**Hand-over after the visit: servo motor for feed and conveyor axes**

The customer builds machine tools and conveyors and needs a gearless AC servo motor with built-in position feedback. Their amplifier, cables and machine faces stay. All axes are horizontal, so no holding brake.

- **Output:** 3.5 kW at 2,000 rpm, 16.7 N m continuous, 50.1 N m peak, 2,500 rpm top speed.
- **Supply:** 200 V three-phase amplifier, 17 A rated, 51 A peak.
- **Shaft load at the tip:** up to 2,058 N sideways and 980 N thrust. The everyday belt load is 1,100 N, for 20,000 h at 2,000 rpm.
- **Position:** absolute at power-up, at least 100,000 steps a turn. Turns are counted with the power off, from a battery in the cabinet.
- **Machine face:** flange 176 square, corners within a 230 circle; four 13.5 holes on a 200 circle at 45 degrees, for M12 screws put in from the motor side; pilot 114.3 (0/-0.025), 3 high.
- **Shaft:** plain, 35 (+0.010/0), ending 79 in front of the flange, for a clamping coupling or pulley.
- **Plugs:** their cables fit MS3102R24-10P (power) and MS3102R20-29P (signals). Both plug in from above.
- **Room:** 210 mm behind the flange face, 160 mm above the shaft axis, cable plugs not counted.
- **Mass:** 22 kg at most; one fitter lifts it.
- **Surroundings:** coolant splash, IP65, air up to 40 °C. Continuous duty on a 300 x 300 x 20 aluminium plate.
- **Volume and cost:** 12,000 a year, factory cost near €280.

We have the usual motor works: machining, grinding, presswork, winding, impregnation, painting and a clean room. Regular suppliers cover sheet metal, forgings, castings of every kind, profiles, plastics, rubber, powder metal, magnets, bearings and assembled circuit boards.

# The design

**Getting 50 N m into 210 mm**

The power figure agrees with the torque: 16.7 N m x 209 rad/s = 3.5 kW. The amplifier sets the torque constant at 16.7/17 = 0.98 N m/A. At 2,500 rpm that means 0.98 x 262/√3 = 148 V between lines with warm magnets. Cold magnets raise it to an estimated 172 V, before the winding's own drop.

Torque goes with rotor diameter squared times length, so I fill the width that the flange allows. The stator is 164 across with a bore of 107 and a stack of 82. A slimmer motor with an 85 bore would need 82 x (107/85)² = 130 of stack. That is 48 more, and the motor would pass 210.

A distributed winding loses for the same reason. Its crossing end turns would stand about 30 out of each end. One coil on each of twelve teeth stays within 12.5. Twelve teeth and eight poles cog 24 times a turn, which a slow feed would show. The magnets therefore sit in two rows turned by 7.5 degrees, half of that 15-degree period.

Each tooth gets 78 turns of 1 mm wire, with four coils in parallel to a phase. Each wire carries 17/4 = 4.25 A, or 5.4 A/mm². A coil has about 18 m of wire and 0.41 ohm, so a phase has 0.10 ohm and the winding loses 3 x 17² x 0.10 = 87 W cold, and up to 47% more hot. The coils lie on 0.5 PEI liners that carry this heat into the iron.

The cost aim settles the rotor. Magnets buried in a punched core need a second lamination die. I bond sixteen loaf-shaped N38SH magnets onto a turned steel core instead. At 2,500 rpm a 39 g magnet pulls with 0.039 x 0.05 x 262² = 134 N on 35 x 41 mm of glue, under 0.1 MPa. A 0.25 glass band holds any chips. Over the band the rotor is 105.5, which leaves an air gap of 0.75.

**Steel held in hot aluminium**

The frame and brackets weigh about 3.6 kg in aluminium. In iron they would add 6 kg and take a 19 kg motor past 22, so aluminium it is. A cast frame 119 long would need about 3 of draft on a side. An extrusion needs none, and its die is cheap. It has one section from end to end, hollowed at the corners. The M12 screws stand 100 from the axis and the frame's barrel reaches 89, so an 18 head clears it by 2.

Aluminium outgrows the stack by 0.0019 mm a kelvin. I shrink the frame on with 0.24 of interference, which leaves 0.09 at 100 °C. With friction of 0.1 that holds over 800 N m. At worst, at 123 °C and with the stack limit called for below, 0.04 is left, or 350 N m against 50.1, so there is no key. Cold, the mean hoop stress is up to 0.342/164 x 70,000 = 146 MPa, against 170 for 6063-T6. The 5.5 walls carry more, so they must be worked out, and a stronger alloy taken if they yield.

The stator stretches the frame, so the bracket registers keep 0.25 a side until the frame is cold again. They are then cut to 162 and 165, true to the stator bore.

The front bracket is gravity die-cast in A356, because the solid 16.5 flange corners need feeding. The rear bracket, connector box, encoder housing and encoder cover are thin-walled and suit pressure die casting in A380. Four M8 screws hold each bracket. At 22 N m each pulls about 22/(0.2 x 0.008) = 13.8 kN.

**A side load 95 in front of the bearing**

The bearing centres are 114 apart, and the tip is 95 in front of the first. The worst side load puts 2,058 x 209/114 = 3,770 N on the front bearing and 1,720 N on the rear one.

A 35 shaft needs a larger journal behind it, so the front bearing has a 40 bore: a 6208. Its retainer is pulled up by four M6 screws from the pilot face, on a 92 circle. That leaves 2.7 of metal between screw hole and bearing seat. The next size, 85 outside, would leave almost none.

With 32.5 kN of rating, 1,100 N at the tip (2,017 N on the bearing) gives about 35,000 h. Inward thrust runs through circlip, bearing and retainer to those screws, 245 N on each. The rear 6206 floats against a wave washer, and an O-ring keeps its outer ring from creeping.

The shaft is C45. At the 35 step it sees 2,058 x 75 = 154 N m, or 37 MPa. The circlip groove governs: 34 MPa, or 137 with a notch factor of 4, against some 200 in rotating bending. The core is shrunk onto a 45 seat.

**Reading position behind a hot motor**

A code disc fixed to the motor shaft would save two bearings. It would also move with the rear bearing's play, while the tracks have to run true within 0.003, and it would shift 0.1 along the axis as the motor warms. So the encoder has its own spindle in two preloaded 6800 bearings. A complete bought encoder would take too much of €280.

A cross-keyed coupling joins the shafts, with 0.5 of side travel and 0.8 of end float. Spring lips in its slider take up the backlash. The disc carries 1,024 lines; divided by 128 they give 131,072 steps. A magnet in the spindle's end drives the turn counter, which alone hangs on the cabinet battery.

**Leads, seals and order of work**

Three 2.5 mm² leads rise from the connection board through a grommet into the box, with enough loop to lift the receptacle for soldering. Earth goes to a screw in the frame. The signal harness has a loop too, so the cover can come off before the plug is pulled.

A fluorocarbon lip seal runs on the 40 journal, O-rings seal the spigots, and 2 mm gaskets are squeezed to 1.5 by metal stops that also carry the earth.

The wound stack goes into the hot frame, then the connection board, box and power receptacle follow. The rotor is built up with its front bracket and guided in on a fixture, because the magnets pull sideways. Then come the rear bracket, slider, encoder and cover. Two screws of its own hold the encoder while the cover is off. A replaced encoder needs its offset to the poles stored again.

**Against the brief**

The model that follows doesn't yet have the changes called for below under torque, life and 40 °C; all of them must be in it before release.

- **Power and speed:** 3.5 kW at 2,000 rpm hangs on the torque below. 2,500 rpm isn't shown: the winding's inductive drop must be worked out on top of 181 V.
- **Torque:** with hot magnets and after drag I estimate 17.1 N m continuous, barely enough, and 49.9 peak, which misses 50.1. On a bare plate the magnets run some 17 K hotter and lose 0.12% a kelvin, which leaves 48.9 peak. Each tooth must get 82 turns, for 48.9 x 82/78 = 51.4 and 172 x 82/78 = 181 V cold; there is room at the yoke, where the coils stand 7 apart and the winding needle needs 3. That passes by under 3% and leaves out saturation and 5% more copper loss, so both torques must be recalculated. They, and top speed from cold, are to be tested.
- **Supply:** 17 and 51 A at 200 V; open with the torques and top speed.
- **Shaft load:** strength met. At the full side load and thrust together the front bearing lasts only about 5,000 h.
- **Life:** about 35,000 h at 1,100 N by bearing rating, over the 20,000; met for fatigue only. Grease life near 120 °C, as on a bare plate, must be worked out and the grease chosen for it, and the soft journal hardened under the lip seal. Grease life and wear of the seal are then to be tested.
- **Position:** 131,072 steps, with turns counted on the battery; met. Whether their amplifier reads them is to be tested, once the customer has given its protocol.
- **Flange, pilot, shaft and plugs:** as given; met.
- **Room:** 187 of 210 behind the flange and 142 of 160 above the axis; met.
- **Mass:** 19 kg of 22; met.
- **IP65:** to be tested.
- **40 °C, continuous:** to be tested. I estimate up to 123 °C in the winding, 106 at the frame and 97 in the encoder. That takes a painted plate; a bare one would bring the slot wedges to about 140. With the same 140 - 123 = 17 K on top, the frame comes to about 123 and the encoder to 114. The PBT tooth caps and nitrile gaskets have little margin there, and the chips' temperature grades must be checked before boards are ordered. The brief promises no paint, so the caps must be PPS and the gaskets and O-rings fluorocarbon, which cost more, and the heat run needs a bare plate. At the loosest tolerances the frame would let go of the stator at about 124 °C. So no stack may measure under 164.24; today's limit is 0.04 lower, and closer punching adds 0.04/0.0019 = 21 K. Even at 106 the frame burns a hand at a touch: it must carry a hot-surface sign, and where the machine leaves it in reach, the customer must be asked to fit an open sheet guard. The heat run is made with such a guard on.
- **Brake:** none, as asked.
- **Volume:** dies and moulds suit 12,000 a year; winding and shrinking times must be worked out to show the rest.
- **Cost:** not costed; that must be done against €280 before release. The extruded frame, coils wound in place, plain rotor core and own encoder serve it.

design.py (build123d, millimetres) builds the pieces and their assembly, and ends with product, the parts list, where each made piece names the folder of its shop programs. Its other words: bodies: what moves as one, the first standing still; joins: how the copies of a body hold; joints: a tree, each at 0 in the pose drawn; after: joints that move first; order: each copy with the way it comes from, and how far; show: about six seconds of the product at work; stands: false if it is held, hung or bolted down; mounted: what a wall, door or bench holds; along: threaded on before the wire is fixed; in_place: wound, tied or threaded where it sits; yearly: how many are made in a year; spec: the ratings, loads, sizes and flows of such a product; drives: what moves each axis; tools: tool points with their payload; harnesses: wires and cables with their ends, holds and runs, cut to length; tolerances: datums, sizes and fits that matter, by piece. Part 1 of 3:

FILE: design.py
"""AC servo motor, 3.5 kW at 2000 rpm, on a 176 mm flange.

Round pieces are built about their own z axis, with +z toward the encoder and +y toward the receptacles.
Sizes named X_... are stations along the shaft, from the flange face.
"""

import math
from functools import cache

from build123d import *


PITCH = {2: 0.4, 2.5: 0.45, 3: 0.5, 4: 0.7, 6: 1, 8: 1.25}  # ISO 261 coarse
TAP_DRILL = {2: 1.6, 2.5: 2.05, 3: 2.5, 4: 3.3, 6: 5, 8: 6.8}
CLEARANCE = {2: 2.2, 2.5: 2.7, 3: 3.4, 4: 4.5, 6: 6.6, 8: 9}
LEAD_IN = 0.5
EDGE_BREAK = 0.3  # on the cut edges of flange and frame that a hand meets
STOCK, POURED_STOCK = 0.5, 1.2  # on the machined faces of pressure and gravity die castings
DRAFT, CORE_DRAFT, RESIN_DRAFT = 1.5, 3, 0.6
GASKET_T, GASKET_GAP, GASKET_W = 2, 1.5, 3.2  # 50 Shore A; thin sheet on a high stop is still squeezed 0.2
STOP_D, GASKET_HOLE = 5.2, 5.6  # bare pads round the receptacle screws set the gaskets' gap and carry the earth
CORD, GLAND_DEPTH, GLAND_W, GLAND_LAND = 1.5, 1.15, 2, 1  # O-rings and their grooves

VOLTS, RATED_AMPS, RATED_TORQUE, PEAK_TORQUE, MOST_RPM = 200, 17, 16.7, 50.1, 2500
RADIAL_LOAD, THRUST_LOAD = 2058, 980  # the most allowed at the tip; at 2000 rpm the bearings last 20000 h under 1300 N, 5000 h under these

# Flange and front bracket
FLANGE, FLANGE_CORNERS, FLANGE_T, FLANGE_R = 176, 230, 16.5, 2
AXIS_HEIGHT = FLANGE / 2
BOLT_CIRCLE, BOLT_HOLE = 200, 13.5  # ISO 273 clearance for M12
PILOT_D, PILOT_H = 114.3, 3
TIE_CIRCLE, TIE_ANGLE, TIE_M, TIE_L = 184, 30, 8, 25  # screws from both brackets into the frame, tightened to 22 N m
NOTCH_W, NOTCH_MOUTH, NOTCH_DEPTH = 18, 18.5, 10.5
RETAINER_CIRCLE, RETAINER_M, RETAINER_SCREW_L = 92, 6, 25  # tightened crosswise to 5 N m
COUNTERBORE_D, X_COUNTERBORE = 14, 5.5
SEAL_OD, SEAL_W, X_SEAL = 60, 7, 4.5
CIRCLIP_ROOM = 54
SPIGOT_L, SPIGOT_WALL = 4.5, 3.5
FRONT_HUB_D, FRONT_BOSS_D, FRONT_BOSS_ROOT, X_FRONT_FLOOR = 90, 12, 19, 6
RIBS, RIB_W, POCKET_WALL, POCKET_GAP = 8, 3.5, 2.5, 44
CLAMP_GAP = 0.3  # the retainer bears on the outer ring before it meets the hub
RETAINER_OD, RETAINER_ID, RETAINER_T, RECESS_D, RECESS_DEPTH = 104, 71, 7.5, 80.2, 2.5

# Frame
X_FRAME, FRAME_L = 19, 119
X_REAR = X_FRAME + FRAME_L
FRAME_W, LOBE_W, BARREL_D, LOBE_R, VALLEY_R = 175, 114, 178, 2.5, 8
SEAM_D, SEAM = 184, 0.8  # the end faces are relieved outside this circle
LAND_D, LAND_R = 13, 8  # but for a land round each screw, on which the bracket is clamped
TOP_GROOVES, TOP_GROOVE = (33, 41, 49), (2.5, 2)  # places; width and depth
SIDE_GROOVES, SIDE_GROOVE = (28, 36), (3.5, 3)  # the same on the underside
FRONT_REGISTER, STATOR_SEAT, REAR_REGISTER, REGISTER_PLAY = 162, 164, 165, 0.02
REGISTER_STOCK = 0.25  # a side; the stator stretches the frame, so both registers get their last cut after shrinking
TIE_THREAD, TIE_DRILLED = 18, 22
X_WINDOW, WINDOW_W, WINDOW_L = 123.5, 12, 25
X_EARTH, EARTH_Y, EARTH_M, EARTH_L, LUG_T = 86, -8, 4, 8, 0.8
SERRATED_WASHER = (4.3, 8, 0.5)  # DIN 6798 A, as it lies flattened under the earth lug
LUG_AT = FRAME_W / 2 + SERRATED_WASHER[2]

# Rear bracket
PLATE_T, PAD_H, TIE_SEAT_D, TIE_SEAT_H = 9, 0.5, 14, 1.5
X_ENCODER = X_REAR + PLATE_T + PAD_H
PLATE_LOBE_W, PLATE_BARREL_D, PLATE_VALLEY_R = 115, 181, 3
REAR_HUB_D, REAR_WALL, REAR_BOSS_D, REAR_BOSS_H, COUPLING_ROOM = 72, 4, 9, 3.5, 50
DOWEL_D, PIN_L, DOWEL_AT, DOWEL_PLAY = 3, 8, (0, -40), 0.03

# Bearings to ISO 15: bore, outside, width
FRONT_BEARING, X_FRONT_BEARING = (40, 80, 18), 7  # 6208, the largest that the retainer screws leave room for
REAR_BEARING, X_REAR_BEARING = (30, 62, 16), 122  # 6206
ENCODER_BEARING, X_ENCODER_BEARING = (10, 19, 5), 152  # 6800
X_COLLAR = X_FRONT_BEARING + FRONT_BEARING[2]
X_RETAINER = X_COLLAR - RECESS_DEPTH
X_FRONT_HUB = X_RETAINER - CLAMP_GAP
X_WAVE = X_REAR_BEARING + REAR_BEARING[2]
JOURNAL_FITS, SEAT_PLAY = (0.012, 0.01, 0.004), 0.024  # k5 and H7
BEARINGS = (FRONT_BEARING, REAR_BEARING, ENCODER_BEARING)
FRONT_JOURNAL, REAR_JOURNAL, ENCODER_JOURNAL = [(bearing[0] + fit) / 2 for bearing, fit in zip(BEARINGS, JOURNAL_FITS)]  # radii
FRONT_SEAT, REAR_SEAT, ENCODER_SEAT = [(outside + SEAT_PLAY) / 2 for _, outside, _ in BEARINGS]
WAVE, WAVE_H = (61.6, 52.3, 0.7), 2.8  # outside, inside, thickness; 5.5 high when free
WAVE_SHIM = (50.1, 61.8, 0.3)  # DIN 988, keeps the crests off the aluminium
X_CREEP_RING = X_REAR_BEARING + REAR_BEARING[2] / 2  # an O-ring in the seat keeps the floating outer ring from creeping
# The encoder's bearings stand back to back: a shim parts the inner rings, and a spring pushes the outer rings apart
SPINDLE_WAVE, SPINDLE_GAP = (18.6, 15.3, 0.25), 1  # 1.9 high when free
SPINDLE_SHIM = (10.1, 13, SPINDLE_GAP)
CIRCLIP_T, CIRCLIP_GROOVE, CIRCLIP_SLOT = 1.75, 37.5, 1.85  # DIN 471

# Stator: 12 teeth, 78 turns of 1 mm wire on each, four coils in parallel to a phase, in star
TEETH, LAMINATIONS, LAMINATION_T, X_STACK = 12, 164, 0.5, 35
STACK = LAMINATIONS * LAMINATION_T
X_STACK_END = X_STACK + STACK
TOOTH_ANGLE = 360 / TEETH
# The frame goes on at 180 C. It outgrows the stack by 0.0019 a kelvin, so it grips by 0.09 at 100 C and lets go only at 148 C
STATOR_SHRINK = 0.24
STATOR_OD, STATOR_BORE = STATOR_SEAT + STATOR_SHRINK, 107
TOOTH_W, SHOE_AT, YOKE_AT, SLOT_OPENING, SLOT_R = 14, 55.5, 72, 3.5, 0.8
WELDS, WELD_GROOVE_D = 6, 4  # behind every second tooth; the shrinking fixture clocks the stack by one
CREEPAGE = 2.5  # IEC 60664-1 at 250 V: the liners stand out of the stack, and the wedges lap them, by so much
LINER_T, LINER_LIP, LINER_BACK, LINER_L = 0.5, 5.5, 11.5, STACK + 2 * CREEPAGE
WEDGE_T, WEDGE_FROM = 0.5, TOOTH_W / 2 + LINER_LIP - CREEPAGE
SADDLE_R, SADDLE_PLAY = 1, 0.05
SADDLE_T = CREEPAGE + SADDLE_R
CHEEK_T, CHEEK_H, CHEEK_W = 1.9, 12.5, (26, 34)
POST_D, POST_HOLE, POST_H, POST_SPAN = 1.5, 2, 2.5, 28
POST_AT = YOKE_AT + SADDLE_PLAY + CHEEK_T / 2
COIL_ROWS = ((SHOE_AT + LINER_T, 5.9), (64, 8), (YOKE_AT - LINER_T, 8))  # place and build; 64% wire, and a 3 mm lane for the needle
WIRE_D, TAILS, TAIL_HOLE = 1, ((-4.5, 62), (4.5, 62)), 1.4  # start and finish of a coil
BOARD_T = 1.6
X_STAR = X_STACK_END + CHEEK_H
STAR_OD, STAR_ID = 159, 100  # connection board
LEAD_AT, LEAD_PITCH, LEAD_HOLE = 75.5, 7, 2.7

# Rotor: 8 poles in two staggered rows
SHAFT_D, SHAFT_L, SHAFT_USABLE, SHAFT_CHAMFER, SHAFT_FILLET = 35, 79, 75, 1, 1
CENTRE_D, CENTRE_PILOT, CENTRE_DEPTH = 6.7, 3.15, 7  # DIN 332 A
COLLAR_D, CORE_BORE, SHOULDER_D, SHRINK_FIT = 49, 45, 37, 0.06
MAGNET_R, POLES, ROWS, STAGGER = 48, 8, 2, 7.5
MAGNET_T, MAGNET_EDGE, MAGNET_W, MAGNET_L = 4.5, 1.7, 35, STACK / ROWS
BOND = 0.15  # glass beads keep this glue line, which takes up the unlike growth of magnet and core
CORE_D = 2 * (MAGNET_R - BOND)
BAND_T = 0.25
BALANCE_OD, BALANCE_T, BALANCE_CIRCLE, BALANCE_HOLES, BALANCE_HOLE = 100, 3, 80, 12, 6

# Cross-keyed coupling: in each slot of the slider a spring lip holds the hub's arm against the other flank, so it slides without backlash
STUB_D, STUB_FLAT, STUB_PLAY, X_HUB = 9, 3.7, 0.04, 138.5
HUB_D, HUB_FLATS, HUB_T, HUB_BOSS_D, HUB_BOSS_H = 21, 16, 4.5, 12.5, 1.5
ARM_SPAN, ARM_W, ARM_ROOT, COUPLING_LEAD = 28, 6, HUB_FLATS / 2 + 1, 0.8  # the rear bearing passes over the arms
HUB_L, STUB_R = HUB_BOSS_H + HUB_T, (STUB_D - STUB_PLAY) / 2
SLIDER_OD, SLIDER_ID, SLIDER_L, SLIDER_SLOT = 28, HUB_D + 0.7, 7.5, 3.4  # 0.5 of side travel on the hubs and 0.8 of end float
LIP_T, LIP_L, LIP_SLIT, LIP_PRELOAD, FLANK_STOCK = 1.2, 5, 1.2, 0.05, 0.15
X_SLIDER = (X_HUB + X_ENCODER_BEARING - SLIDER_L) / 2

# Encoder; heights are taken from its seat on the rear bracket
ENCODER_L, OCTAGON, OCTAGON_CORNERS, HOUSING_T = 39.5, 88, 106, 9
COVER_CIRCLE, COVER_M, COVER_SCREW_L = 94, 4, 25
ENCODER_SPIGOT_D, ENCODER_SPIGOT_L, HOUSING_ROOM, HOUSING_HUB_D = 66, 4, 62, 26  # the spigot enters before the coupling does
HOUSING_M, HOUSING_SCREW_L, HOUSING_SCREW_ANGLE, HOUSING_SCREW_AT, HOUSING_COUNTERBORE = 3, 10, 35, 5, 6
COVER_PILOT_D, COVER_PILOT_TOP, DECK_D, DECK, DECK_T = 74.4, 11.5, 68.6, 14, 3.5
HUB_TOP, HUB_LIP_D = 16.5, 17
ENCODER_PLAY = 0.07  # H8/f7 at the spigot; the coupling takes up the offset
DISC_D, DISC_BORE, DISC_T, DISC_AT, DISC_SEAT_D, DISC_SEAT_T = 39, 10, 1, 19, 16, 2  # chrome toward the detector
DISC_PLAY = 0.4  # room to centre the tracks within 0.003 on the turning spindle before the glue is cured
TRACK_AT = (0, -17.5)  # where the light passes the disc
TURN_MAGNET_D, TURN_MAGNET_T, TURN_MAGNET_AT, TURN_POCKET_D, TURN_POCKET_DEPTH = 6, 2.5, 22.5, 6.05, 2
DETECTOR_T, DETECTOR_W, DETECTOR_FROM, DETECTOR_D = 1, 44, -12, 67
DETECTOR_M, DETECTOR_SCREW_L, DETECTOR_SCREWS = 2, 5, ((-17, -18), (17, -18))
DETECTOR_HOLE = 2.7  # room to set the detector on the tracks under a fixture's lamp
LINK_AT, LINK_PINS, LINK_PITCH, LINK_PIN, LINK_HOLE = (10, -26.5), (7, 2), 1.27, 0.4, 0.65
LINK_W, LINK_H, LINK_SOCKET_H, LINK_ENTERS = 3.2, 5, 4.3, 2.8
RING_ID, RING_WALL, RING_FOOT, RING_BOSS_D = 69, 1.5, 12, 5.6  # dust ring
BOARD_AT, BOARD_D, BOARD_CIRCLE, BOARD_M, BOARD_SCREW_L = 27, 68.4, 60, 2.5, 20
LED_D, LED_RIM, LED_RIM_T, LED_L, LED_LENS, LED_LEGS, LED_HOLE, HOLDER_D = 4.7, 5.4, 0.4, 5.5, 4, 2.54, 0.7, 8.2  # TO-46 can
SOCKET_AT = (-17, 12)  # of the encoder harness
COVER_D, COVER_L, COVER_FLANGE_T, COVER_WALL = 80, ENCODER_L - HOUSING_T, 6, 2.5
GASKET_RECESS_D = 85
NECK_W, NECK_L, NECK_TOP, NECK_FOOT = 40.5, 39, 58.3, 44.6
NECK_ROOM, NECK_BOSS_D = 34, 7
X_SIGNAL = X_ENCODER + ENCODER_L - NECK_L / 2

# Connector box: rows of height, width, back, front corners and nose, from the receptacle's axis
X_POWER, BOX_H, BOX_R, NOSE_FACET = 110.5, 27.6, 2.5, 2
BOX_ROWS = ((0, 47, 25.5, -34.5, -37), (BOX_H / 2, 46, 24.8, -33.2, -35.7), (BOX_H, 45, 24, -30, -32.5))
BOX_WALL, BOX_ROOF, BOX_OPENING, BOX_COLUMN_D = 2.2, 2.5, 34, 6.6
BOX_AT = FRAME_W / 2 + GASKET_GAP

# MIL-DTL-5015 box receptacles: shell 24 with 1 1/2-18 UNEF, shell 20 with 1 1/4-18 UNEF
UNEF_PITCH, RECEPTACLE_M, CUP_L = 25.4 / 18, 3, 4
POWER = dict(flange=44.5, holes=34.9, hole=3.7, t=3.2, d=38.1, bore=33.6, top=23.9, back_d=33, back=6, pin=3.6, cup=5.2, setback=3.5, screw=40)
SIGNAL = dict(flange=38.1, holes=29.4, hole=3.2, t=3.2, d=31.75, bore=27.3, top=21.7, back_d=27, back=5, pin=1.6, cup=2.6, setback=6, screw=10)
POWER_AT, SIGNAL_AT = BOX_AT + BOX_H + GASKET_GAP, NECK_TOP + GASKET_GAP

CAP_HEAD = {3: (5.5, 2.5), 6: (10, 5), 8: (13, 6)}  # ISO 4762: head and key
PAN_HEAD = {2: (4, 1.6), 2.5: (5, 2.1), 3: (5.6, 2.4), 4: (8, 3.1)}  # ISO 7045: across and high
CAPTIVE = {3: ((7.5, 1),), 4: ((8, 0.8), (7, 1))}  # a sealing washer; a plain and a spring washer: across and thick
LOCK_WASHER = (8.5, 12.7, 2)  # DIN 7980, at its widest bore
SEAL_WASHER = (6.7, 10, 1)


def polar(radius, angle):
    return radius * math.cos(math.radians(angle)), radius * math.sin(math.radians(angle))


def pattern(diameter, count, start):
    return [polar(diameter / 2, start + 360 * k / count) for k in range(count)]


def square(side):
    return [(a * side / 2, b * side / 2) for a, b in ((1, 1), (-1, 1), (-1, -1), (1, -1))]


def lean(height, angle):
    return height * math.tan(math.radians(angle))


BOLTS = pattern(BOLT_CIRCLE, 4, 45)
TIES = pattern(TIE_CIRCLE, 4, TIE_ANGLE)
RETAINER_SCREWS = pattern(RETAINER_CIRCLE, 4, 45)
COVER_SCREWS = pattern(COVER_CIRCLE, 4, 45)
HOUSING_SCREWS = pattern(COVER_CIRCLE, 2, HOUSING_SCREW_ANGLE)
BOARD_SCREWS = pattern(BOARD_CIRCLE, 3, 90)
WELD_GROOVES = pattern(STATOR_SEAT, WELDS, 0)
POSTS = ((-POST_SPAN / 2, POST_AT), (POST_SPAN / 2, POST_AT))
MAGNETS = [(X_STACK + row * MAGNET_L, row * STAGGER + 360 * k / POLES) for row in range(ROWS) for k in range(POLES)]  # north and south in turn
LEADS = {"U": (-LEAD_PITCH, LEAD_AT), "V": (LEAD_PITCH, LEAD_AT), "W": (0, LEAD_AT)}
POWER_PINS = {**{name: polar(9.5, 150 - 60 * k) for k, name in enumerate("ABCDEF")}, "G": (0, 0)}  # insert 24-10
SIGNAL_PINS = {**{name: polar(9.3, 165 - 30 * k) for k, name in enumerate("ABCDEFGHJKLM")},
               **{name: polar(4.3, 144 - 72 * k) for k, name in enumerate("NPRST")}}  # insert 20-29
# Net, receptacle contact, colour and amps, in the order of the board's socket
ENCODER_WIRES = (("+5V", "S", "red", 0.15), ("GND", "R", "black", 0.15), ("MR", "C", "blue", 0.03), ("MRR", "D", "violet", 0.03),
                 ("BAT", "F", "orange", 0.001), ("GND", "G", "brown", 0.001), ("SHIELD", "N", "grey", 0))


# Sketches and cutters that several pieces share

def outline(points, plane=Plane.XY):
    with BuildSketch(plane) as sketch:
        with BuildLine():
            Polyline(*points, close=True)
        make_face()
    return sketch.sketch


def section(points):
    """A half section (radius, z), to be revolved."""
    return outline(points, Plane.XZ)


def to_axis(points):
    """The half section between a turned contour and the axis."""
    return section([(0, points[0][1]), *points, (0, points[-1][1])])


def discs(places, diameter, z):
    with BuildSketch(Plane.XY.offset(z)) as sketch:
        with Locations(*places):
            Circle(diameter / 2)
    return sketch.sketch


def annulus(outside, inside, z=0):
    with BuildSketch(Plane.XY.offset(z)) as sketch:
        Circle(outside / 2)
        Circle(inside / 2, mode=Mode.SUBTRACT)
    return sketch.sketch


def blind_hole(d, depth, drill, drilled):
    """A tapped or reamed hole below z = 0, with the drilled hole and its point under it."""
    with BuildPart() as hole:
        revolve(section([(0, 0), (d / 2, 0), (d / 2, -depth), (drill / 2, -depth), (drill / 2, -drilled), (0, -drilled - lean(drill / 2, 31))]), Axis.Z)
    return hole.part


def pocket(face, depth, radius, draft=CORE_DRAFT):
    """A cored pocket from this mouth along z, with draft and a rounded floor."""
    with BuildPart() as core:
        extrude(face, abs(depth), taper=draft)
        fillet(core.faces().sort_by(Axis.Z)[-1].edges(), radius)
        if depth < 0:
            mirror(about=Plane(face), mode=Mode.REPLACE)
    return core.part


def lobed(width, lobe, barrel, valley):
    """The frame's outline: a square whose corners are hollowed down to the barrel."""
    with BuildSketch() as sketch:
        RectangleRounded(width, lobe, LOBE_R)
        RectangleRounded(lobe, width, LOBE_R)
        with BuildSketch():
            Circle(barrel / 2)
            Rectangle(width - 10, width - 10, mode=Mode.INTERSECT)
        fillet([v for v in sketch.vertices() if abs(math.hypot(v.X, v.Y) - barrel / 2) < 0.01], valley)
    return sketch.sketch


def octagon(z=0):
    with BuildSketch(Plane.XY.offset(z)) as sketch:
        Rectangle(OCTAGON, OCTAGON)
        Rectangle(OCTAGON_CORNERS, OCTAGON_CORNERS, rotation=45, mode=Mode.INTERSECT)
        fillet(sketch.vertices(), 3)
    return sketch.sketch


def spigot_contour(register, z, way):
    """From the seat at z to the tip: land, O-ring groove and lead-in."""
    r = (register - REGISTER_PLAY) / 2
    root, far = register / 2 - GLAND_DEPTH, GLAND_LAND + GLAND_W
    steps = [(r, 0), (r, GLAND_LAND), (root, GLAND_LAND), (root, far), (r, far), (r, SPIGOT_L - LEAD_IN), (r - LEAD_IN, SPIGOT_L)]
    return [(radius, z + way * along) for radius, along in steps]


def cast_ring(outside, inside, root, tip):
    """The half section of a cast collar with these diameters at its tip."""
    out, into = lean(abs(tip - root), DRAFT), lean(abs(tip - root), CORE_DRAFT)
    return section([(inside / 2 - into, root), (outside / 2 + out, root), (outside / 2, tip), (inside / 2, tip)])


def roots(casting, within):
    """The inside corners that run right round the shaft, up to this radius."""
    return [e for e in casting.edges().filter_by(GeomType.CIRCLE) if e.is_closed and SHAFT_D / 2 < e.radius < within and e.is_interior]


# Housing

FRONT_BORE = [(SEAL_OD / 2 + LEAD_IN, -PILOT_H), (SEAL_OD / 2, -PILOT_H + LEAD_IN), (SEAL_OD / 2, X_SEAL), (CIRCLIP_ROOM / 2, X_SEAL),
              (CIRCLIP_ROOM / 2, X_FRONT_BEARING - 0.5), (RETAINER_ID / 2, X_FRONT_BEARING - 0.5), (RETAINER_ID / 2, X_FRONT_BEARING),
              (FRONT_SEAT, X_FRONT_BEARING), (FRONT_SEAT, X_FRONT_HUB - LEAD_IN), (FRONT_SEAT + LEAD_IN, X_FRONT_HUB)]


@cache
def front_bracket_casting():
    """Poured in a gravity die, which feeds the solid corners of the flange."""
    stock = POURED_STOCK
    face, back, top = -PILOT_H - stock, X_FRAME + stock, X_FRONT_HUB + stock
    with BuildSketch(Plane.XY.offset(back)) as bays:
        Circle(FRONT_REGISTER / 2 - SPIGOT_WALL - 1)
        Circle(FRONT_HUB_D / 2 + 0.5, mode=Mode.SUBTRACT)
        with Locations(*RETAINER_SCREWS):
            Circle(FRONT_BOSS_ROOT / 2, mode=Mode.SUBTRACT)
        with PolarLocations(FLANGE / 4, RIBS):
            Rectangle(FLANGE / 2, RIB_W, mode=Mode.SUBTRACT)
        fillet(bays.vertices(), 4)
    with BuildPart() as casting:
        with BuildSketch(Plane.XY.offset(FLANGE_T).reverse()) as flange:
            Rectangle(FLANGE, FLANGE)
            Circle(FLANGE_CORNERS / 2, mode=Mode.INTERSECT)
            fillet(flange.vertices(), FLANGE_R)
        extrude(amount=FLANGE_T + stock, taper=DRAFT)
        with BuildSketch(Plane.XY.offset(FLANGE_T)):
            add(lobed(FLANGE, PLATE_LOBE_W, BARREL_D, VALLEY_R))
        extrude(amount=back - FLANGE_T, taper=CORE_DRAFT)
        revolve(to_axis([(PILOT_D / 2 + stock, face), (PILOT_D / 2 + stock + lean(PILOT_H, CORE_DRAFT), -stock)]), Axis.Z)
        revolve(cast_ring(FRONT_REGISTER + 2 * stock, FRONT_REGISTER - 2 * SPIGOT_WALL, back, back + SPIGOT_L), Axis.Z)
        with BuildSketch(Plane.XY.offset(back)) as hub:
            Circle(FRONT_HUB_D / 2)
            with PolarLocations(RETAINER_CIRCLE / 2, 4, 45):
                Circle(FRONT_BOSS_D / 2)
            fillet([v for v in hub.vertices() if abs(math.hypot(v.X, v.Y) - FRONT_HUB_D / 2) < 0.01 and abs(v.Y) > 1], 3)
        extrude(amount=top - back, taper=CORE_DRAFT)
        for bay in bays.sketch.faces():
            add(pocket(bay, X_FRONT_FLOOR - back, 2.5), mode=Mode.SUBTRACT)
        seal, seat, web = SEAL_OD / 2 - stock, FRONT_BEARING[1] / 2 - stock, CIRCLIP_ROOM / 2 - stock
        revolve(to_axis([(seal, face), (seal - 0.4, X_SEAL - stock), (web, X_SEAL - stock), (web + 0.3, X_FRONT_BEARING + stock),
                         (seat - 0.9, X_FRONT_BEARING + stock), (seat, top)]), Axis.Z, mode=Mode.SUBTRACT)
        for k, (x, y) in enumerate(TIES):  # notches for the screw heads
            with BuildSketch(Plane.XY.offset(-stock)):
                with Locations(Location((x, y), 90 * k)):
                    SlotCenterPoint((NOTCH_W / 2, 0), (0, 0), NOTCH_MOUTH)
            extrude(amount=NOTCH_DEPTH + stock, taper=CORE_DRAFT, mode=Mode.SUBTRACT)
        extrude(discs(BOLTS, BOLT_HOLE - 2 * stock, -stock), FLANGE_T + stock, taper=CORE_DRAFT, mode=Mode.SUBTRACT)
        fillet(roots(casting.part, FRONT_REGISTER), 1.5)
    return casting.part


def make_front_bracket():
    rim, clear, inside = FLANGE_CORNERS, 2, FRONT_REGISTER / 2 - 2 * SPIGOT_WALL
    tip = X_FRAME + SPIGOT_L
    with BuildPart() as bracket:
        add(front_bracket_casting())
        revolve(section([(0, -PILOT_H), (PILOT_D / 2 - LEAD_IN, -PILOT_H), (PILOT_D / 2, LEAD_IN - PILOT_H), (PILOT_D / 2, 0), (rim, 0),
                         (rim, -PILOT_H - clear), (0, -PILOT_H - clear)]), Axis.Z, mode=Mode.SUBTRACT)
        revolve(section([(rim, X_FRAME), *spigot_contour(FRONT_REGISTER, X_FRAME, 1), (inside, tip), (inside, X_FRONT_HUB), (0, X_FRONT_HUB),
                         (0, tip + clear), (rim, tip + clear)]), Axis.Z, mode=Mode.SUBTRACT)
        revolve(to_axis(FRONT_BORE), Axis.Z, mode=Mode.SUBTRACT)
        for places, d in ((BOLTS, BOLT_HOLE), (TIES, CLEARANCE[TIE_M]), (RETAINER_SCREWS, CLEARANCE[RETAINER_M])):
            extrude(discs(places, d, -PILOT_H), X_COLLAR + PILOT_H, mode=Mode.SUBTRACT)
        extrude(discs(RETAINER_SCREWS, COUNTERBORE_D, -PILOT_H), X_COUNTERBORE + PILOT_H, mode=Mode.SUBTRACT)
        for z in (0, X_FRAME):
            face = bracket.faces().filter_by(Plane.XY).filter_by_position(Axis.Z, z - 0.01, z + 0.01).sort_by(SortBy.AREA)[-1]
            chamfer(face.outer_wire().edges(), EDGE_BREAK)
        for places, d, z, way in ((BOLTS, BOLT_HOLE, 0, 1), (BOLTS, BOLT_HOLE, FLANGE_T, -1), (RETAINER_SCREWS, COUNTERBORE_D, -PILOT_H, 1)):
            with Locations(*[(x, y, z + way * EDGE_BREAK / 2) for x, y in places]):
                Cone(*(d / 2 + EDGE_BREAK, d / 2)[::way], EDGE_BREAK, mode=Mode.SUBTRACT)
    return bracket.part


def frame_profile():
    with BuildSketch() as profile:
        add(lobed(FRAME_W, LOBE_W, BARREL_D, VALLEY_R))
        for side in range(4):
            places, (width, depth) = (SIDE_GROOVES, SIDE_GROOVE) if side else (TOP_GROOVES, TOP_GROOVE)
            with Locations(Rot(Z=90 * side)), Locations(*[(way * at, FRAME_W / 2) for at in places for way in (-1, 1)]):
                RectangleRounded(width, 2 * depth, 0.6, mode=Mode.SUBTRACT)
    return profile.sketch


def bracket_seat(more=0):
    """What the relief leaves standing on each end of the frame."""
    with BuildSketch() as seat:
        Circle(SEAM_D / 2 + more)
        with PolarLocations(TIE_CIRCLE / 2, len(TIES), TIE_ANGLE):
            Circle(LAND_D / 2 + more)
        fillet([v for v in seat.vertices() if abs(math.hypot(v.X, v.Y) - SEAM_D / 2 - more) < 0.01 and abs(v.Y) > 1], LAND_R - more)
    return seat.sketch


STACK_STOP = X_STACK - X_FRAME
RELIEF_D, RELIEF_W = STATOR_SEAT + 0.6, 2  # lets the stack's edge reach the shoulder
FRAME_BORE = [(FRONT_REGISTER / 2 + 0.4, 0), (FRONT_REGISTER / 2, 0.8), (FRONT_REGISTER / 2, SPIGOT_L + 0.5),
              (FRONT_REGISTER / 2 - REGISTER_STOCK, SPIGOT_L + 1), (FRONT_REGISTER / 2 - REGISTER_STOCK, STACK_STOP), (STATOR_SEAT / 2, STACK_STOP),
              (STATOR_SEAT / 2, FRAME_L - SPIGOT_L - 2), (REAR_REGISTER / 2, FRAME_L - SPIGOT_L - 0.5), (REAR_REGISTER / 2, FRAME_L - 0.8),
              (REAR_REGISTER / 2 + 0.4, FRAME_L)]
FRAME_TOP = Plane((0, FRAME_W / 2, -X_FRAME), x_dir=(0, 0, 1), z_dir=(0, 1, 0))  # its x and y are the product's
BOX_SCREWS = [(X_POWER + x, y) for x, y in square(POWER["holes"])]


def make_frame():
    with BuildPart() as frame:
        extrude(frame_profile(), FRAME_L)
        for z in (0, FRAME_L - SEAM):
            extrude(annulus(FLANGE_CORNERS, SEAM_D, z), SEAM, mode=Mode.SUBTRACT)
        ends = frame.faces().filter_by(Plane.XY).edges()
        chamfer([e for e in ends if e.geom_type == GeomType.LINE or e.radius < SEAM_D / 2 - 1], EDGE_BREAK)
        with BuildSketch():  # the lands
            add(bracket_seat())
            Circle(SEAM_D / 2, mode=Mode.SUBTRACT)
            add(frame_profile(), mode=Mode.INTERSECT)
        extrude(amount=FRAME_L)
        revolve(to_axis(FRAME_BORE), Axis.Z, mode=Mode.SUBTRACT)
        extrude(discs([(0, 0)], RELIEF_D, STACK_STOP), RELIEF_W, mode=Mode.SUBTRACT)
        with Locations(*[Pos(x, y, z) * Rot(X=turn) for x, y in TIES for z, turn in ((0, 180), (FRAME_L, 0))]):
            add(blind_hole(TIE_M, TIE_THREAD, TAP_DRILL[TIE_M], TIE_DRILLED), mode=Mode.SUBTRACT)
        with BuildSketch(FRAME_TOP):  # under the connector box
            with Locations((X_WINDOW, 0)):
                SlotOverall(WINDOW_L, WINDOW_W, rotation=90)
            with Locations(*BOX_SCREWS):
                Circle(RECEPTACLE_M / 2)
            with Locations((X_EARTH, EARTH_Y)):
                Circle(EARTH_M / 2)
        extrude(amount=-12, mode=Mode.SUBTRACT)
    return frame.part


REAR_HUB, REAR_PAD, WAVE_SEAT = X_REAR_BEARING - X_REAR, PLATE_T + PAD_H, X_WAVE + WAVE_H + WAVE_SHIM[2] - X_REAR
REAR_BORE = [(REAR_SEAT + LEAD_IN, REAR_HUB), (REAR_SEAT, REAR_HUB + LEAD_IN),
             (REAR_SEAT, WAVE_SEAT), (COUPLING_ROOM / 2, WAVE_SEAT), (COUPLING_ROOM / 2, REAR_PAD - ENCODER_SPIGOT_L - 0.3),
             (ENCODER_SPIGOT_D / 2, REAR_PAD - ENCODER_SPIGOT_L - 0.3), (ENCODER_SPIGOT_D / 2, REAR_PAD - GLAND_DEPTH),
             (ENCODER_SPIGOT_D / 2 + GLAND_W, REAR_PAD - GLAND_DEPTH), (ENCODER_SPIGOT_D / 2 + GLAND_W, REAR_PAD)]
CREEP_GROOVE_R, CREEP_GROOVE_AT = REAR_BEARING[1] / 2 + GLAND_DEPTH, X_CREEP_RING - X_REAR - GLAND_W / 2
COVER_THREAD, COVER_DRILLED, HOUSING_THREAD, HOUSING_DRILLED, DOWEL_DRILLED = 9.5, 11, 6, 7.5, 5.5


def lobe_pockets(z):
    """Mouths of the pockets that core the rear bracket out under the frame's lobes and barrel."""
    inner, outer = REAR_REGISTER / 2 + 1, BARREL_D / 2 - 1
    with BuildSketch(Plane.XY.offset(z)) as sketch:
        with PolarLocations(0, 4), Locations((LOBE_W / 2 - POCKET_WALL, FRAME_W / 2 - POCKET_WALL)):
            Rectangle(LOBE_W / 2 + TIES[0][1] - TIE_SEAT_D, LOBE_W / 4, align=Align.MAX)
        Circle(inner, mode=Mode.SUBTRACT)
        with PolarLocations(0, 2, angular_range=180):
            Rectangle(FLANGE, POCKET_GAP, mode=Mode.SUBTRACT)
        fillet(sketch.vertices(), 1.8)
        with BuildLine(mode=Mode.PRIVATE) as valley:
            CenterArc((0, 0), (inner + outer) / 2, TIE_ANGLE + 6, 10)
        with PolarLocations(0, 4):
            SlotArc(valley.edge(), outer - inner)
    return sketch.sketch.faces()


@cache
def rear_bracket_casting():
    tip, pad = REAR_HUB - STOCK, REAR_PAD + STOCK
    with BuildSketch(Plane.XY.offset(-STOCK)) as bays:
        Circle(REAR_REGISTER / 2 - SPIGOT_WALL - 1)
        Circle(REAR_HUB_D / 2 + 2, mode=Mode.SUBTRACT)
        with PolarLocations(COVER_CIRCLE / 2, 4, 45):
            Circle(REAR_BOSS_D / 2 + 0.2, mode=Mode.SUBTRACT)
        with PolarLocations(COVER_CIRCLE / 2, 2, HOUSING_SCREW_ANGLE), Locations(Rot(Z=90)):
            Circle(REAR_BOSS_D / 2 - 0.5, mode=Mode.SUBTRACT)
        with Locations(DOWEL_AT):
            Circle(DOWEL_D, mode=Mode.SUBTRACT)
        with PolarLocations(FLANGE / 4, 4, 45):
            Rectangle(FLANGE / 2, RIB_W, mode=Mode.SUBTRACT)
        fillet([v for v in bays.vertices() if abs(v.Y) > 1 and abs(v.Y - DOWEL_AT[1]) > 0.01], 1.6)
    with BuildPart() as casting:
        with BuildSketch(Plane.XY.offset(-STOCK)):
            add(lobed(FLANGE, PLATE_LOBE_W, PLATE_BARREL_D, PLATE_VALLEY_R))
        extrude(amount=PLATE_T + STOCK, taper=DRAFT)
        extrude(octagon(PLATE_T), PAD_H + STOCK, taper=CORE_DRAFT)
        extrude(discs(TIES, TIE_SEAT_D, PLATE_T), TIE_SEAT_H, taper=2 * CORE_DRAFT)
        revolve(cast_ring(REAR_REGISTER + 2 * STOCK, REAR_REGISTER - 2 * SPIGOT_WALL, -STOCK, -STOCK - SPIGOT_L), Axis.Z)
        revolve(to_axis([(REAR_HUB_D / 2, tip), (REAR_HUB_D / 2 + 0.7, -1.5), (REAR_HUB_D / 2 + 1.7, -STOCK)]), Axis.Z)
        extrude(discs(COVER_SCREWS, REAR_BOSS_D, -STOCK), REAR_BOSS_H - STOCK, dir=(0, 0, -1), taper=CORE_DRAFT)
        for bay in bays.sketch.faces():
            add(pocket(bay, PLATE_T + STOCK - REAR_WALL, 1.2), mode=Mode.SUBTRACT)
        for mouth in lobe_pockets(-STOCK):
            add(pocket(mouth, PLATE_T + STOCK - REAR_WALL, 1), mode=Mode.SUBTRACT)
        extrude(discs(TIES, CLEARANCE[TIE_M] - STOCK, -STOCK), PLATE_T + TIE_SEAT_H + STOCK, taper=CORE_DRAFT, mode=Mode.SUBTRACT)
        for places, d in ((COVER_SCREWS, COVER_M), (HOUSING_SCREWS, HOUSING_M)):
            extrude(discs(places, TAP_DRILL[d] - 0.1, pad), HOUSING_THREAD, dir=(0, 0, -1), taper=CORE_DRAFT, mode=Mode.SUBTRACT)
        seat, web, recess, floor = REAR_BEARING[1] / 2 - STOCK / 2, COUPLING_ROOM / 2 - STOCK, ENCODER_SPIGOT_D / 2 - STOCK, REAR_BORE[4][1] + STOCK
        revolve(to_axis([(seat, tip), (seat - 0.7, WAVE_SEAT - STOCK), (web + 0.3, WAVE_SEAT - STOCK), (web, floor), (recess, floor), (recess + 0.3, pad)]),
                Axis.Z, mode=Mode.SUBTRACT)
        fillet(roots(casting.part, REAR_HUB_D / 2), 0.8)
    return casting.part


def make_rear_bracket():
    rim, clear, inside = FLANGE_CORNERS, 2, REAR_REGISTER / 2 - 2 * SPIGOT_WALL
    with BuildPart() as bracket:
        add(rear_bracket_casting())
        revolve(section([(rim, 0), *spigot_contour(REAR_REGISTER, 0, -1), (inside, -SPIGOT_L), (inside, REAR_HUB), (0, REAR_HUB),
                         (0, REAR_HUB - clear), (rim, REAR_HUB - clear)]), Axis.Z, mode=Mode.SUBTRACT)
        extrude(octagon(REAR_PAD), STOCK, mode=Mode.SUBTRACT)
        revolve(to_axis(REAR_BORE), Axis.Z, mode=Mode.SUBTRACT)
        extrude(discs([(0, 0)], 2 * CREEP_GROOVE_R, CREEP_GROOVE_AT), GLAND_W, mode=Mode.SUBTRACT)
        extrude(discs(TIES, CLEARANCE[TIE_M], 0), PLATE_T + TIE_SEAT_H, mode=Mode.SUBTRACT)
        with Locations(*[(x, y, REAR_PAD) for x, y in COVER_SCREWS]):
            add(blind_hole(COVER_M, COVER_THREAD, TAP_DRILL[COVER_M], COVER_DRILLED), mode=Mode.SUBTRACT)
        with Locations(*[(x, y, REAR_PAD) for x, y in HOUSING_SCREWS]):
            add(blind_hole(HOUSING_M, HOUSING_THREAD, TAP_DRILL[HOUSING_M], HOUSING_DRILLED), mode=Mode.SUBTRACT)
        with Locations((*DOWEL_AT, REAR_PAD)):
            add(blind_hole(DOWEL_D, PIN_L / 2, DOWEL_D - 0.2, DOWEL_DRILLED), mode=Mode.SUBTRACT)
    return bracket.part


def make_bearing_retainer():
    with BuildPart() as retainer:
        extrude(annulus(RETAINER_OD, RETAINER_ID), RETAINER_T)
        extrude(discs([(0, 0)], RECESS_D, 0), RECESS_DEPTH, mode=Mode.SUBTRACT)
        chamfer(retainer.faces().sort_by(Axis.Z)[0].edges(), LEAD_IN)
        extrude(discs(RETAINER_SCREWS, RETAINER_M, 0), RETAINER_T, mode=Mode.SUBTRACT)
    return retainer.part


def box_section(row, wall=0):
    z, width, back, front, nose = row
    half, back, front, nose = width / 2 - wall, back - wall, front + wall, nose + wall
    with BuildSketch(Plane.XY.offset(z)) as sketch:
        with BuildLine():
            Polyline((front, -half), (back, -half), (back, half), (front, half))
            ThreePointArc((front, half), (nose, 0), (front, -half))
        make_face()
        if not wall:
            chamfer(sketch.vertices().group_by(Axis.X)[0], NOSE_FACET)
            fillet([v for v in sketch.vertices() if v.X < 0], 1)
            fillet([v for v in sketch.vertices() if v.X > 0], BOX_R)
    return sketch.sketch


def box_room(row, wall, column):
    """The hollow of the connector box, less the four screw columns that are tied to its walls."""
    span = POWER["holes"] / 2
    with BuildSketch(Plane.XY.offset(row[0])) as sketch:
        add(box_section((0, *row[1:]), wall))
        for way in (-1, 1):
            with Locations((-span, way * (span + column))):
                Rectangle(column, 3 * column, mode=Mode.SUBTRACT)
            with Locations((span + column, way * (span + column))):
                Rectangle(3 * column, 3 * column, mode=Mode.SUBTRACT)
        tips = [v for v in sketch.vertices() if abs(abs(v.Y) - span + column / 2) < 0.01 and v.X < span]
        roots = [v.center() for v in sketch.vertices() if v not in tips]
        fillet(tips, 0.45 * column)
        fillet([v for v in sketch.vertices() if v.center() in roots], 1.2)
    return sketch.sketch


@cache
def box_core():
    with BuildPart() as core:
        loft([box_room(BOX_ROWS[0], BOX_WALL, BOX_COLUMN_D), box_room((BOX_H - BOX_ROOF, *BOX_ROWS[-1][1:]), BOX_WALL, BOX_COLUMN_D + 1.8)], ruled=True)
        extrude(discs([(0, 0)], BOX_OPENING + 1.6, 0), BOX_H, taper=DRAFT)
    return core.part


@cache
def connector_box_casting():
    with BuildPart() as casting:
        loft([box_section(row) for row in BOX_ROWS])
        fillet(casting.faces().sort_by(Axis.Z)[-1].edges(), 0.8)
        add(box_core(), mode=Mode.SUBTRACT)
        for z, way in ((0, -1), (BOX_H, 1)):
            extrude(discs(square(POWER["holes"]), STOP_D, z), GASKET_GAP, dir=(0, 0, way), taper=2 * CORE_DRAFT)
    return casting.part


def make_connector_box():
    with BuildPart() as box:
        add(connector_box_casting())
        extrude(discs(square(POWER["holes"]), CLEARANCE[RECEPTACLE_M], -GASKET_GAP), BOX_H + 2 * GASKET_GAP, mode=Mode.SUBTRACT)
    return box.part


GROMMET_WALL, GROMMET_L, GROMMET_BARB = 1, 7.6, 0.45


def make_lead_grommet():
    with BuildPart() as grommet:
        with BuildSketch():
            SlotOverall(WINDOW_L + 0.2, WINDOW_W + 0.2, rotation=90)
        extrude(amount=-GROMMET_L)
        with BuildSketch(Plane.XY.offset(-GROMMET_L)):
            SlotOverall(WINDOW_L + 2 * GROMMET_BARB, WINDOW_W + 2 * GROMMET_BARB, rotation=90)
        extrude(amount=GROMMET_WALL)
        chamfer(grommet.faces().sort_by(Axis.Z)[0].edges(), 0.7)
        with BuildSketch():
            SlotOverall(WINDOW_L + 2.6, WINDOW_W + 2.6, rotation=90)
        extrude(amount=GROMMET_WALL)
        with BuildSketch():
            SlotOverall(WINDOW_L - 2 * GROMMET_WALL, WINDOW_W - 2 * GROMMET_WALL, rotation=90)
        extrude(amount=GROMMET_L, both=True, mode=Mode.SUBTRACT)
    return grommet.part


def make_box_gasket():
    with BuildPart() as gasket:
        extrude(box_section(BOX_ROWS[0]), GASKET_T)
        extrude(box_room(BOX_ROWS[0], GASKET_W, 3 * GASKET_W), GASKET_T, mode=Mode.SUBTRACT)
        extrude(discs(square(POWER["holes"]), GASKET_HOLE, 0), GASKET_T, mode=Mode.SUBTRACT)
    return gasket.part


def make_receptacle_gasket(shell):
    margin = 4.8
    with BuildPart() as gasket:
        with BuildSketch():
            RectangleRounded(shell["holes"] + 2 * margin, shell["holes"] + 2 * margin, 4)
            Circle(shell["holes"] / 2 + 1, mode=Mode.SUBTRACT)
            with Locations(*square(shell["holes"])):
                Circle(GASKET_HOLE / 2, mode=Mode.SUBTRACT)
        extrude(amount=GASKET_T)
    return gasket.part


def make_cover_gasket():
    with BuildPart() as gasket:
        extrude(annulus(COVER_D + 2 * (GASKET_W - COVER_WALL), COVER_D - 2 * COVER_WALL), GASKET_T)
    return gasket.part


# Stator

def in_slot(points):
    """Points (along, beside) a tooth, and their mirror images at the next tooth, about a slot that lies along +x."""
    c, s = polar(1, TOOTH_ANGLE / 2)
    half = [(u * c + v * s, v * c - u * s) for u, v in points]
    return half + [(x, -y) for x, y in reversed(half) if abs(y) > 1e-6]


def slot_shape():
    """A winding slot with its opening toward the bore."""
    tip = lean(SHOE_AT, TOOTH_ANGLE / 2) - SLOT_OPENING / 2 / math.cos(math.radians(TOOTH_ANGLE / 2))
    wall = in_slot([(SHOE_AT, tip), (SHOE_AT, TOOTH_W / 2), (YOKE_AT, TOOTH_W / 2), (YOKE_AT, lean(YOKE_AT, TOOTH_ANGLE / 2))])
    mouth = STATOR_BORE / 2 - 2
    with BuildSketch() as slot:
        add(outline([(mouth, -SLOT_OPENING / 2), *wall, (mouth, SLOT_OPENING / 2)]))
        fillet(slot.vertices(), SLOT_R)
    return slot.sketch


def make_stator_lamination():
    with BuildPart() as lamination:
        with BuildSketch():
            add(annulus(STATOR_OD, STATOR_BORE))
            with PolarLocations(0, TEETH, TOOTH_ANGLE / 2):
                add(slot_shape(), mode=Mode.SUBTRACT)
            with Locations(*WELD_GROOVES):
                Circle(WELD_GROOVE_D / 2, mode=Mode.SUBTRACT)
        extrude(amount=LAMINATION_T)
    return lamination.part


def liner_wall(inset):
    side, shoe, yoke = TOOTH_W / 2, SHOE_AT + inset, YOKE_AT - inset
    return [(side + LINER_LIP, shoe), (side + inset, shoe), (side + inset, yoke), (side + LINER_BACK, yoke)]


def make_slot_liner():
    """Lines one flank of the tooth that points along +y, with its shoe and its part of the yoke."""
    with BuildPart() as liner:
        with BuildSketch():
            with BuildLine():
                for inset in (0, LINER_T):
                    FilletPolyline(*liner_wall(inset), radius=SLOT_R - inset)
                for end in (0, -1):
                    Line(liner_wall(0)[end], liner_wall(LINER_T)[end])
            make_face()
        extrude(amount=LINER_L, dir=(0, 0, 1))
    return liner.part


def make_slot_wedge():
    """Closes the slot that lies along +x; its wings lie between the coils and the liner's lips."""
    under, over = [in_slot([(at, WEDGE_FROM), (at, lean(at, TOOTH_ANGLE / 2))]) for at in (SHOE_AT + LINER_T, SHOE_AT + LINER_T + WEDGE_T)]
    with BuildPart() as wedge:
        extrude(outline(under + over[::-1]), LINER_L, dir=(0, 0, 1))
    return wedge.part


def make_tooth_insulator():
    """Caps one end of the tooth that points along +y, located between the ends of two liners; z = 0 lies on the stack."""
    with BuildPart() as cap:
        with Locations((0, (SHOE_AT + YOKE_AT) / 2, SADDLE_T / 2)):
            Box(TOOTH_W - 2 * SADDLE_PLAY, YOKE_AT - SHOE_AT + CHEEK_T, SADDLE_T)
        fillet(cap.edges().filter_by(Axis.Y).group_by(Axis.Z)[-1], SADDLE_R)
        with BuildSketch():
            for across, at in zip(CHEEK_W, (SHOE_AT - SADDLE_PLAY - CHEEK_T / 2, POST_AT)):
                with Locations((0, at)):
                    RectangleRounded(across, CHEEK_T, 0.6)
        extrude(amount=CHEEK_H, taper=RESIN_DRAFT)
        extrude(discs(POSTS, POST_D, CHEEK_H), POST_H, taper=2)
    return cap.part


def make_coil():
    """The pack that is wound tight on the lined tooth along +y, centred on the stack, with its two tails."""
    width, length, shoe = TOOTH_W + 2 * LINER_T, STACK + 2 * SADDLE_T, COIL_ROWS[0][0]
    with BuildPart() as coil:
        for at, build in COIL_ROWS:
            with BuildSketch(Plane.XZ.offset(-at)):
                RectangleRounded(width + 2 * build, length + 2 * build, SADDLE_R + build)
        loft(ruled=True)
        with BuildSketch(Plane.XZ):
            RectangleRounded(width, length, SADDLE_R)
        extrude(amount=-YOKE_AT, mode=Mode.SUBTRACT)
        chamfer([edge for face in coil.faces() for wire in face.inner_wires() for edge in wire.edges()], SLOT_R - LINER_T)
        with Locations((0, shoe, 0)), GridLocations(2 * WEDGE_FROM + LINER_LIP, 0, 2, 1):  # where the wedges lie
            Box(LINER_LIP, 2 * WEDGE_T, 2 * length, mode=Mode.SUBTRACT)
        extrude(discs(TAILS, WIRE_D, STACK / 2 + CHEEK_H + BOARD_T + 0.8), -CHEEK_H + SADDLE_T)
    return coil.part


def make_connection_board():
    with BuildPart() as board:
        with BuildSketch():
            add(annulus(STAR_OD, STAR_ID))
            with PolarLocations(0, TEETH):
                with Locations(*TAILS):
                    Circle(TAIL_HOLE / 2, mode=Mode.SUBTRACT)
                with Locations(*POSTS):
                    Circle(POST_HOLE / 2, mode=Mode.SUBTRACT)
            with Locations(*LEADS.values()):
                Circle(LEAD_HOLE / 2, mode=Mode.SUBTRACT)
        extrude(amount=BOARD_T)
    return board.part


# Rotor

def step_down(d, to):
    """A seat that ends at this station with its lead-in."""
    return [(d / 2, to - LEAD_IN), (d / 2 - LEAD_IN, to)]


X_SHOULDER = SHAFT_USABLE - SHAFT_L
X_CORE_SEAT = X_STACK - BALANCE_T
SHAFT_FRONT = [(SHAFT_D / 2 - SHAFT_CHAMFER, -SHAFT_L), (SHAFT_D / 2, SHAFT_CHAMFER - SHAFT_L), (SHAFT_D / 2, X_SHOULDER),
               (FRONT_JOURNAL - LEAD_IN, X_SHOULDER), (FRONT_JOURNAL, X_SHOULDER + 1.5),
               (FRONT_JOURNAL, X_COLLAR), (COLLAR_D / 2, X_COLLAR)]

SHAFT_REAR = [(COLLAR_D / 2, X_CORE_SEAT), ((CORE_BORE + SHRINK_FIT) / 2, X_CORE_SEAT), *step_down(CORE_BORE + SHRINK_FIT, X_REAR_BEARING - 1.5),
              (SHOULDER_D / 2, X_REAR_BEARING - 1.5), (SHOULDER_D / 2, X_REAR_BEARING), (REAR_JOURNAL, X_REAR_BEARING),
              *step_down(2 * REAR_JOURNAL, X_HUB), (STUB_R, X_HUB), *step_down(2 * STUB_R, X_HUB + HUB_L)]
REAR_CENTRE_D = 3.5


def make_shaft():
    cone = lean((CENTRE_D - CENTRE_PILOT) / 2, 60)
    end = X_HUB + HUB_L
    with BuildPart() as shaft:
        revolve(to_axis(SHAFT_FRONT + SHAFT_REAR), Axis.Z)
        fillet(shaft.edges().filter_by(GeomType.CIRCLE).filter_by_position(Axis.Z, X_SHOULDER, X_SHOULDER).sort_by(SortBy.RADIUS)[0], SHAFT_FILLET)
        extrude(annulus(COLLAR_D, CIRCLIP_GROOVE, X_FRONT_BEARING), -CIRCLIP_SLOT, mode=Mode.SUBTRACT)
        revolve(section([(0, -SHAFT_L), (CENTRE_D / 2, -SHAFT_L), (CENTRE_PILOT / 2, cone - SHAFT_L), (CENTRE_PILOT / 2, CENTRE_DEPTH - SHAFT_L),
                         (0, CENTRE_DEPTH + lean(CENTRE_PILOT / 2, 31) - SHAFT_L)]), Axis.Z, mode=Mode.SUBTRACT)
        revolve(section([(0, end), (REAR_CENTRE_D / 2, end), (0, end - lean(REAR_CENTRE_D / 2, 60))]), Axis.Z, mode=Mode.SUBTRACT)
        with Locations((0, STUB_FLAT, X_HUB)):
            Box(STUB_D, STUB_D, HUB_L, align=(Align.CENTER, Align.MIN, Align.MIN), mode=Mode.SUBTRACT)
    return shaft.part


def make_rotor_core():
    with BuildPart() as core:
        extrude(annulus(CORE_D, CORE_BORE), STACK)
        chamfer(core.edges().filter_by(GeomType.CIRCLE), LEAD_IN)
    return core.part


def make_balance_ring():
    with BuildPart() as ring:
        extrude(annulus(BALANCE_OD, CORE_BORE), BALANCE_T)
        chamfer(ring.faces().sort_by(Axis.Z)[0].inner_wires()[0].edges(), LEAD_IN)
        extrude(discs(pattern(BALANCE_CIRCLE, BALANCE_HOLES, 0), BALANCE_HOLE, 0), BALANCE_T, mode=Mode.SUBTRACT)
    return ring.part


def crown(more=0):
    """Edge, top and edge of the magnet along +x."""
    edge = math.sqrt((MAGNET_R + MAGNET_EDGE + more) ** 2 - (MAGNET_W / 2) ** 2)
    return [Vector(edge, -MAGNET_W / 2), Vector(MAGNET_R + MAGNET_T + more, 0), Vector(edge, MAGNET_W / 2)]


def make_magnet():
    with BuildPart() as magnet:
        with BuildSketch():
            with BuildLine():
                ThreePointArc(*crown())
                Polyline(crown()[2], (0, MAGNET_W / 2), (0, -MAGNET_W / 2), crown()[0])
            make_face()
            Circle(MAGNET_R, mode=Mode.SUBTRACT)
        extrude(amount=MAGNET_L)
    return magnet.part


def make_magnet_band():
    with BuildPart() as band:
        with BuildSketch():
            for more, mode in ((BAND_T, Mode.ADD), (0, Mode.SUBTRACT)):
                poles = [[p.rotate(Axis.Z, 360 * k / POLES) for p in crown(more)] for k in range(POLES)]
                with BuildLine():
                    for k, pole in enumerate(poles):
                        Line(poles[k - 1][2], pole[0])
                        ThreePointArc(*pole)
                make_face(mode=mode)
        extrude(amount=MAGNET_L)
    return band.part


def hub_outline(z=0):
    with BuildSketch(Plane.XY.offset(z)) as arms:
        Circle(HUB_D / 2)
        Rectangle(HUB_FLATS, ARM_SPAN, mode=Mode.INTERSECT)
        Rectangle(ARM_SPAN, ARM_W + 2 * FLANK_STOCK)
        fillet(arms.vertices(), 0.8)
    return arms.sketch


def hub_blank():
    """The hub as pressed, without its bore; each lead-in ends in a land that is ground away."""
    flank, foot = ARM_W / 2, HUB_L - COUPLING_LEAD
    lead_in = [(flank - COUPLING_LEAD, HUB_L), (flank, foot), (ARM_W, foot), (ARM_W, HUB_L)]
    with BuildPart() as hub:
        extrude(discs([(0, 0)], HUB_BOSS_D, 0), HUB_BOSS_H)
        extrude(hub_outline(HUB_BOSS_H), HUB_T)
        for end, side in square(2):
            extrude(outline([(side * y, z) for y, z in lead_in], Plane.YZ.offset(end * ARM_ROOT)), ARM_SPAN / 2, dir=(end, 0, 0), mode=Mode.SUBTRACT)
    return hub.part


def make_coupling_hub():
    with BuildPart() as hub:
        add(hub_blank())
        with BuildSketch():
            with GridLocations(2 * ARM_ROOT + ARM_W, 2 * ARM_W, 2, 2):
                Rectangle(ARM_W, ARM_W)
            Circle(STUB_D / 2)
            with Locations((0, STUB_FLAT + STUB_PLAY + STUB_D / 2)):
                Rectangle(STUB_D, STUB_D, mode=Mode.SUBTRACT)
        extrude(amount=HUB_L, mode=Mode.SUBTRACT)
    return hub.part


SLIDER_FACES = (Location(), Pos(Z=SLIDER_L) * Rot(Z=90) * Rot(X=180))
SLOT_FLANKS = (-ARM_W / 2, ARM_W / 2 - LIP_PRELOAD)  # the solid flank, and the lip's as it stands free


def slider_cores():
    """What the mould leaves open in one face of the slider: the slots with their lead-ins, and a slit on each side of the lips."""
    (flank, lip), mouth, slope = SLOT_FLANKS, COUPLING_LEAD + FLANK_STOCK, lean(LIP_L, RESIN_DRAFT)
    front, back = lip - FLANK_STOCK, lip + LIP_T
    slot = [(flank - COUPLING_LEAD, 0), (flank + FLANK_STOCK, mouth), (flank + FLANK_STOCK + slope, SLIDER_SLOT), (front - LIP_SLIT, SLIDER_SLOT),
            (front - LIP_SLIT + slope, LIP_L), (front - slope, LIP_L), (front, mouth), (lip + COUPLING_LEAD, 0)]
    slit = [(back, 0), (back + slope, LIP_L), (back + LIP_SLIT - slope, LIP_L), (back + LIP_SLIT, 0)]
    with BuildPart() as cores:
        for points in (slot, slit):
            extrude(outline(points, Plane.YZ), SLIDER_OD / 2 + 1, both=True)
    return cores.part


def slider_moulding():
    slope, middle, bore, rim = lean(SLIDER_L / 2, 1), SLIDER_L / 2, SLIDER_ID / 2, SLIDER_OD / 2
    half = [(bore + slope, COUPLING_LEAD), (bore + slope + COUPLING_LEAD, 0), (rim - slope, 0)]
    with BuildPart() as slider:
        revolve(section([(bore, middle), *half, (rim, middle), *[(r, SLIDER_L - z) for r, z in half[::-1]]]), Axis.Z)
        with Locations(*SLIDER_FACES):
            add(slider_cores(), mode=Mode.SUBTRACT)
    return slider.part


def make_coupling_slider():
    flank, lip = SLOT_FLANKS
    with BuildPart() as slider:
        add(slider_moulding())
        with Locations(*SLIDER_FACES), Locations((0, (flank + lip) / 2)):
            Box(2 * SLIDER_OD, lip - flank, 2 * SLIDER_SLOT, mode=Mode.SUBTRACT)
    return slider.part


# Encoder

BEARINGS_AT = X_ENCODER_BEARING - X_ENCODER
BEARINGS_TOP = BEARINGS_AT + 2 * ENCODER_BEARING[2] + SPINDLE_GAP
HOUSING_BORE = [(ENCODER_SEAT + 0.3, BEARINGS_AT), (ENCODER_SEAT, BEARINGS_AT + 0.3), (ENCODER_SEAT, BEARINGS_TOP),
                (HUB_LIP_D / 2, BEARINGS_TOP), (HUB_LIP_D / 2, HUB_TOP)]
SPIGOT_R = (ENCODER_SPIGOT_D - ENCODER_PLAY) / 2
HOUSING_SPIGOT = [(SPIGOT_R - COUPLING_LEAD, -ENCODER_SPIGOT_L), (SPIGOT_R, COUPLING_LEAD - ENCODER_SPIGOT_L), (SPIGOT_R, 0)]
BOARD_THREAD, BOARD_DRILLED = 7.5, 9
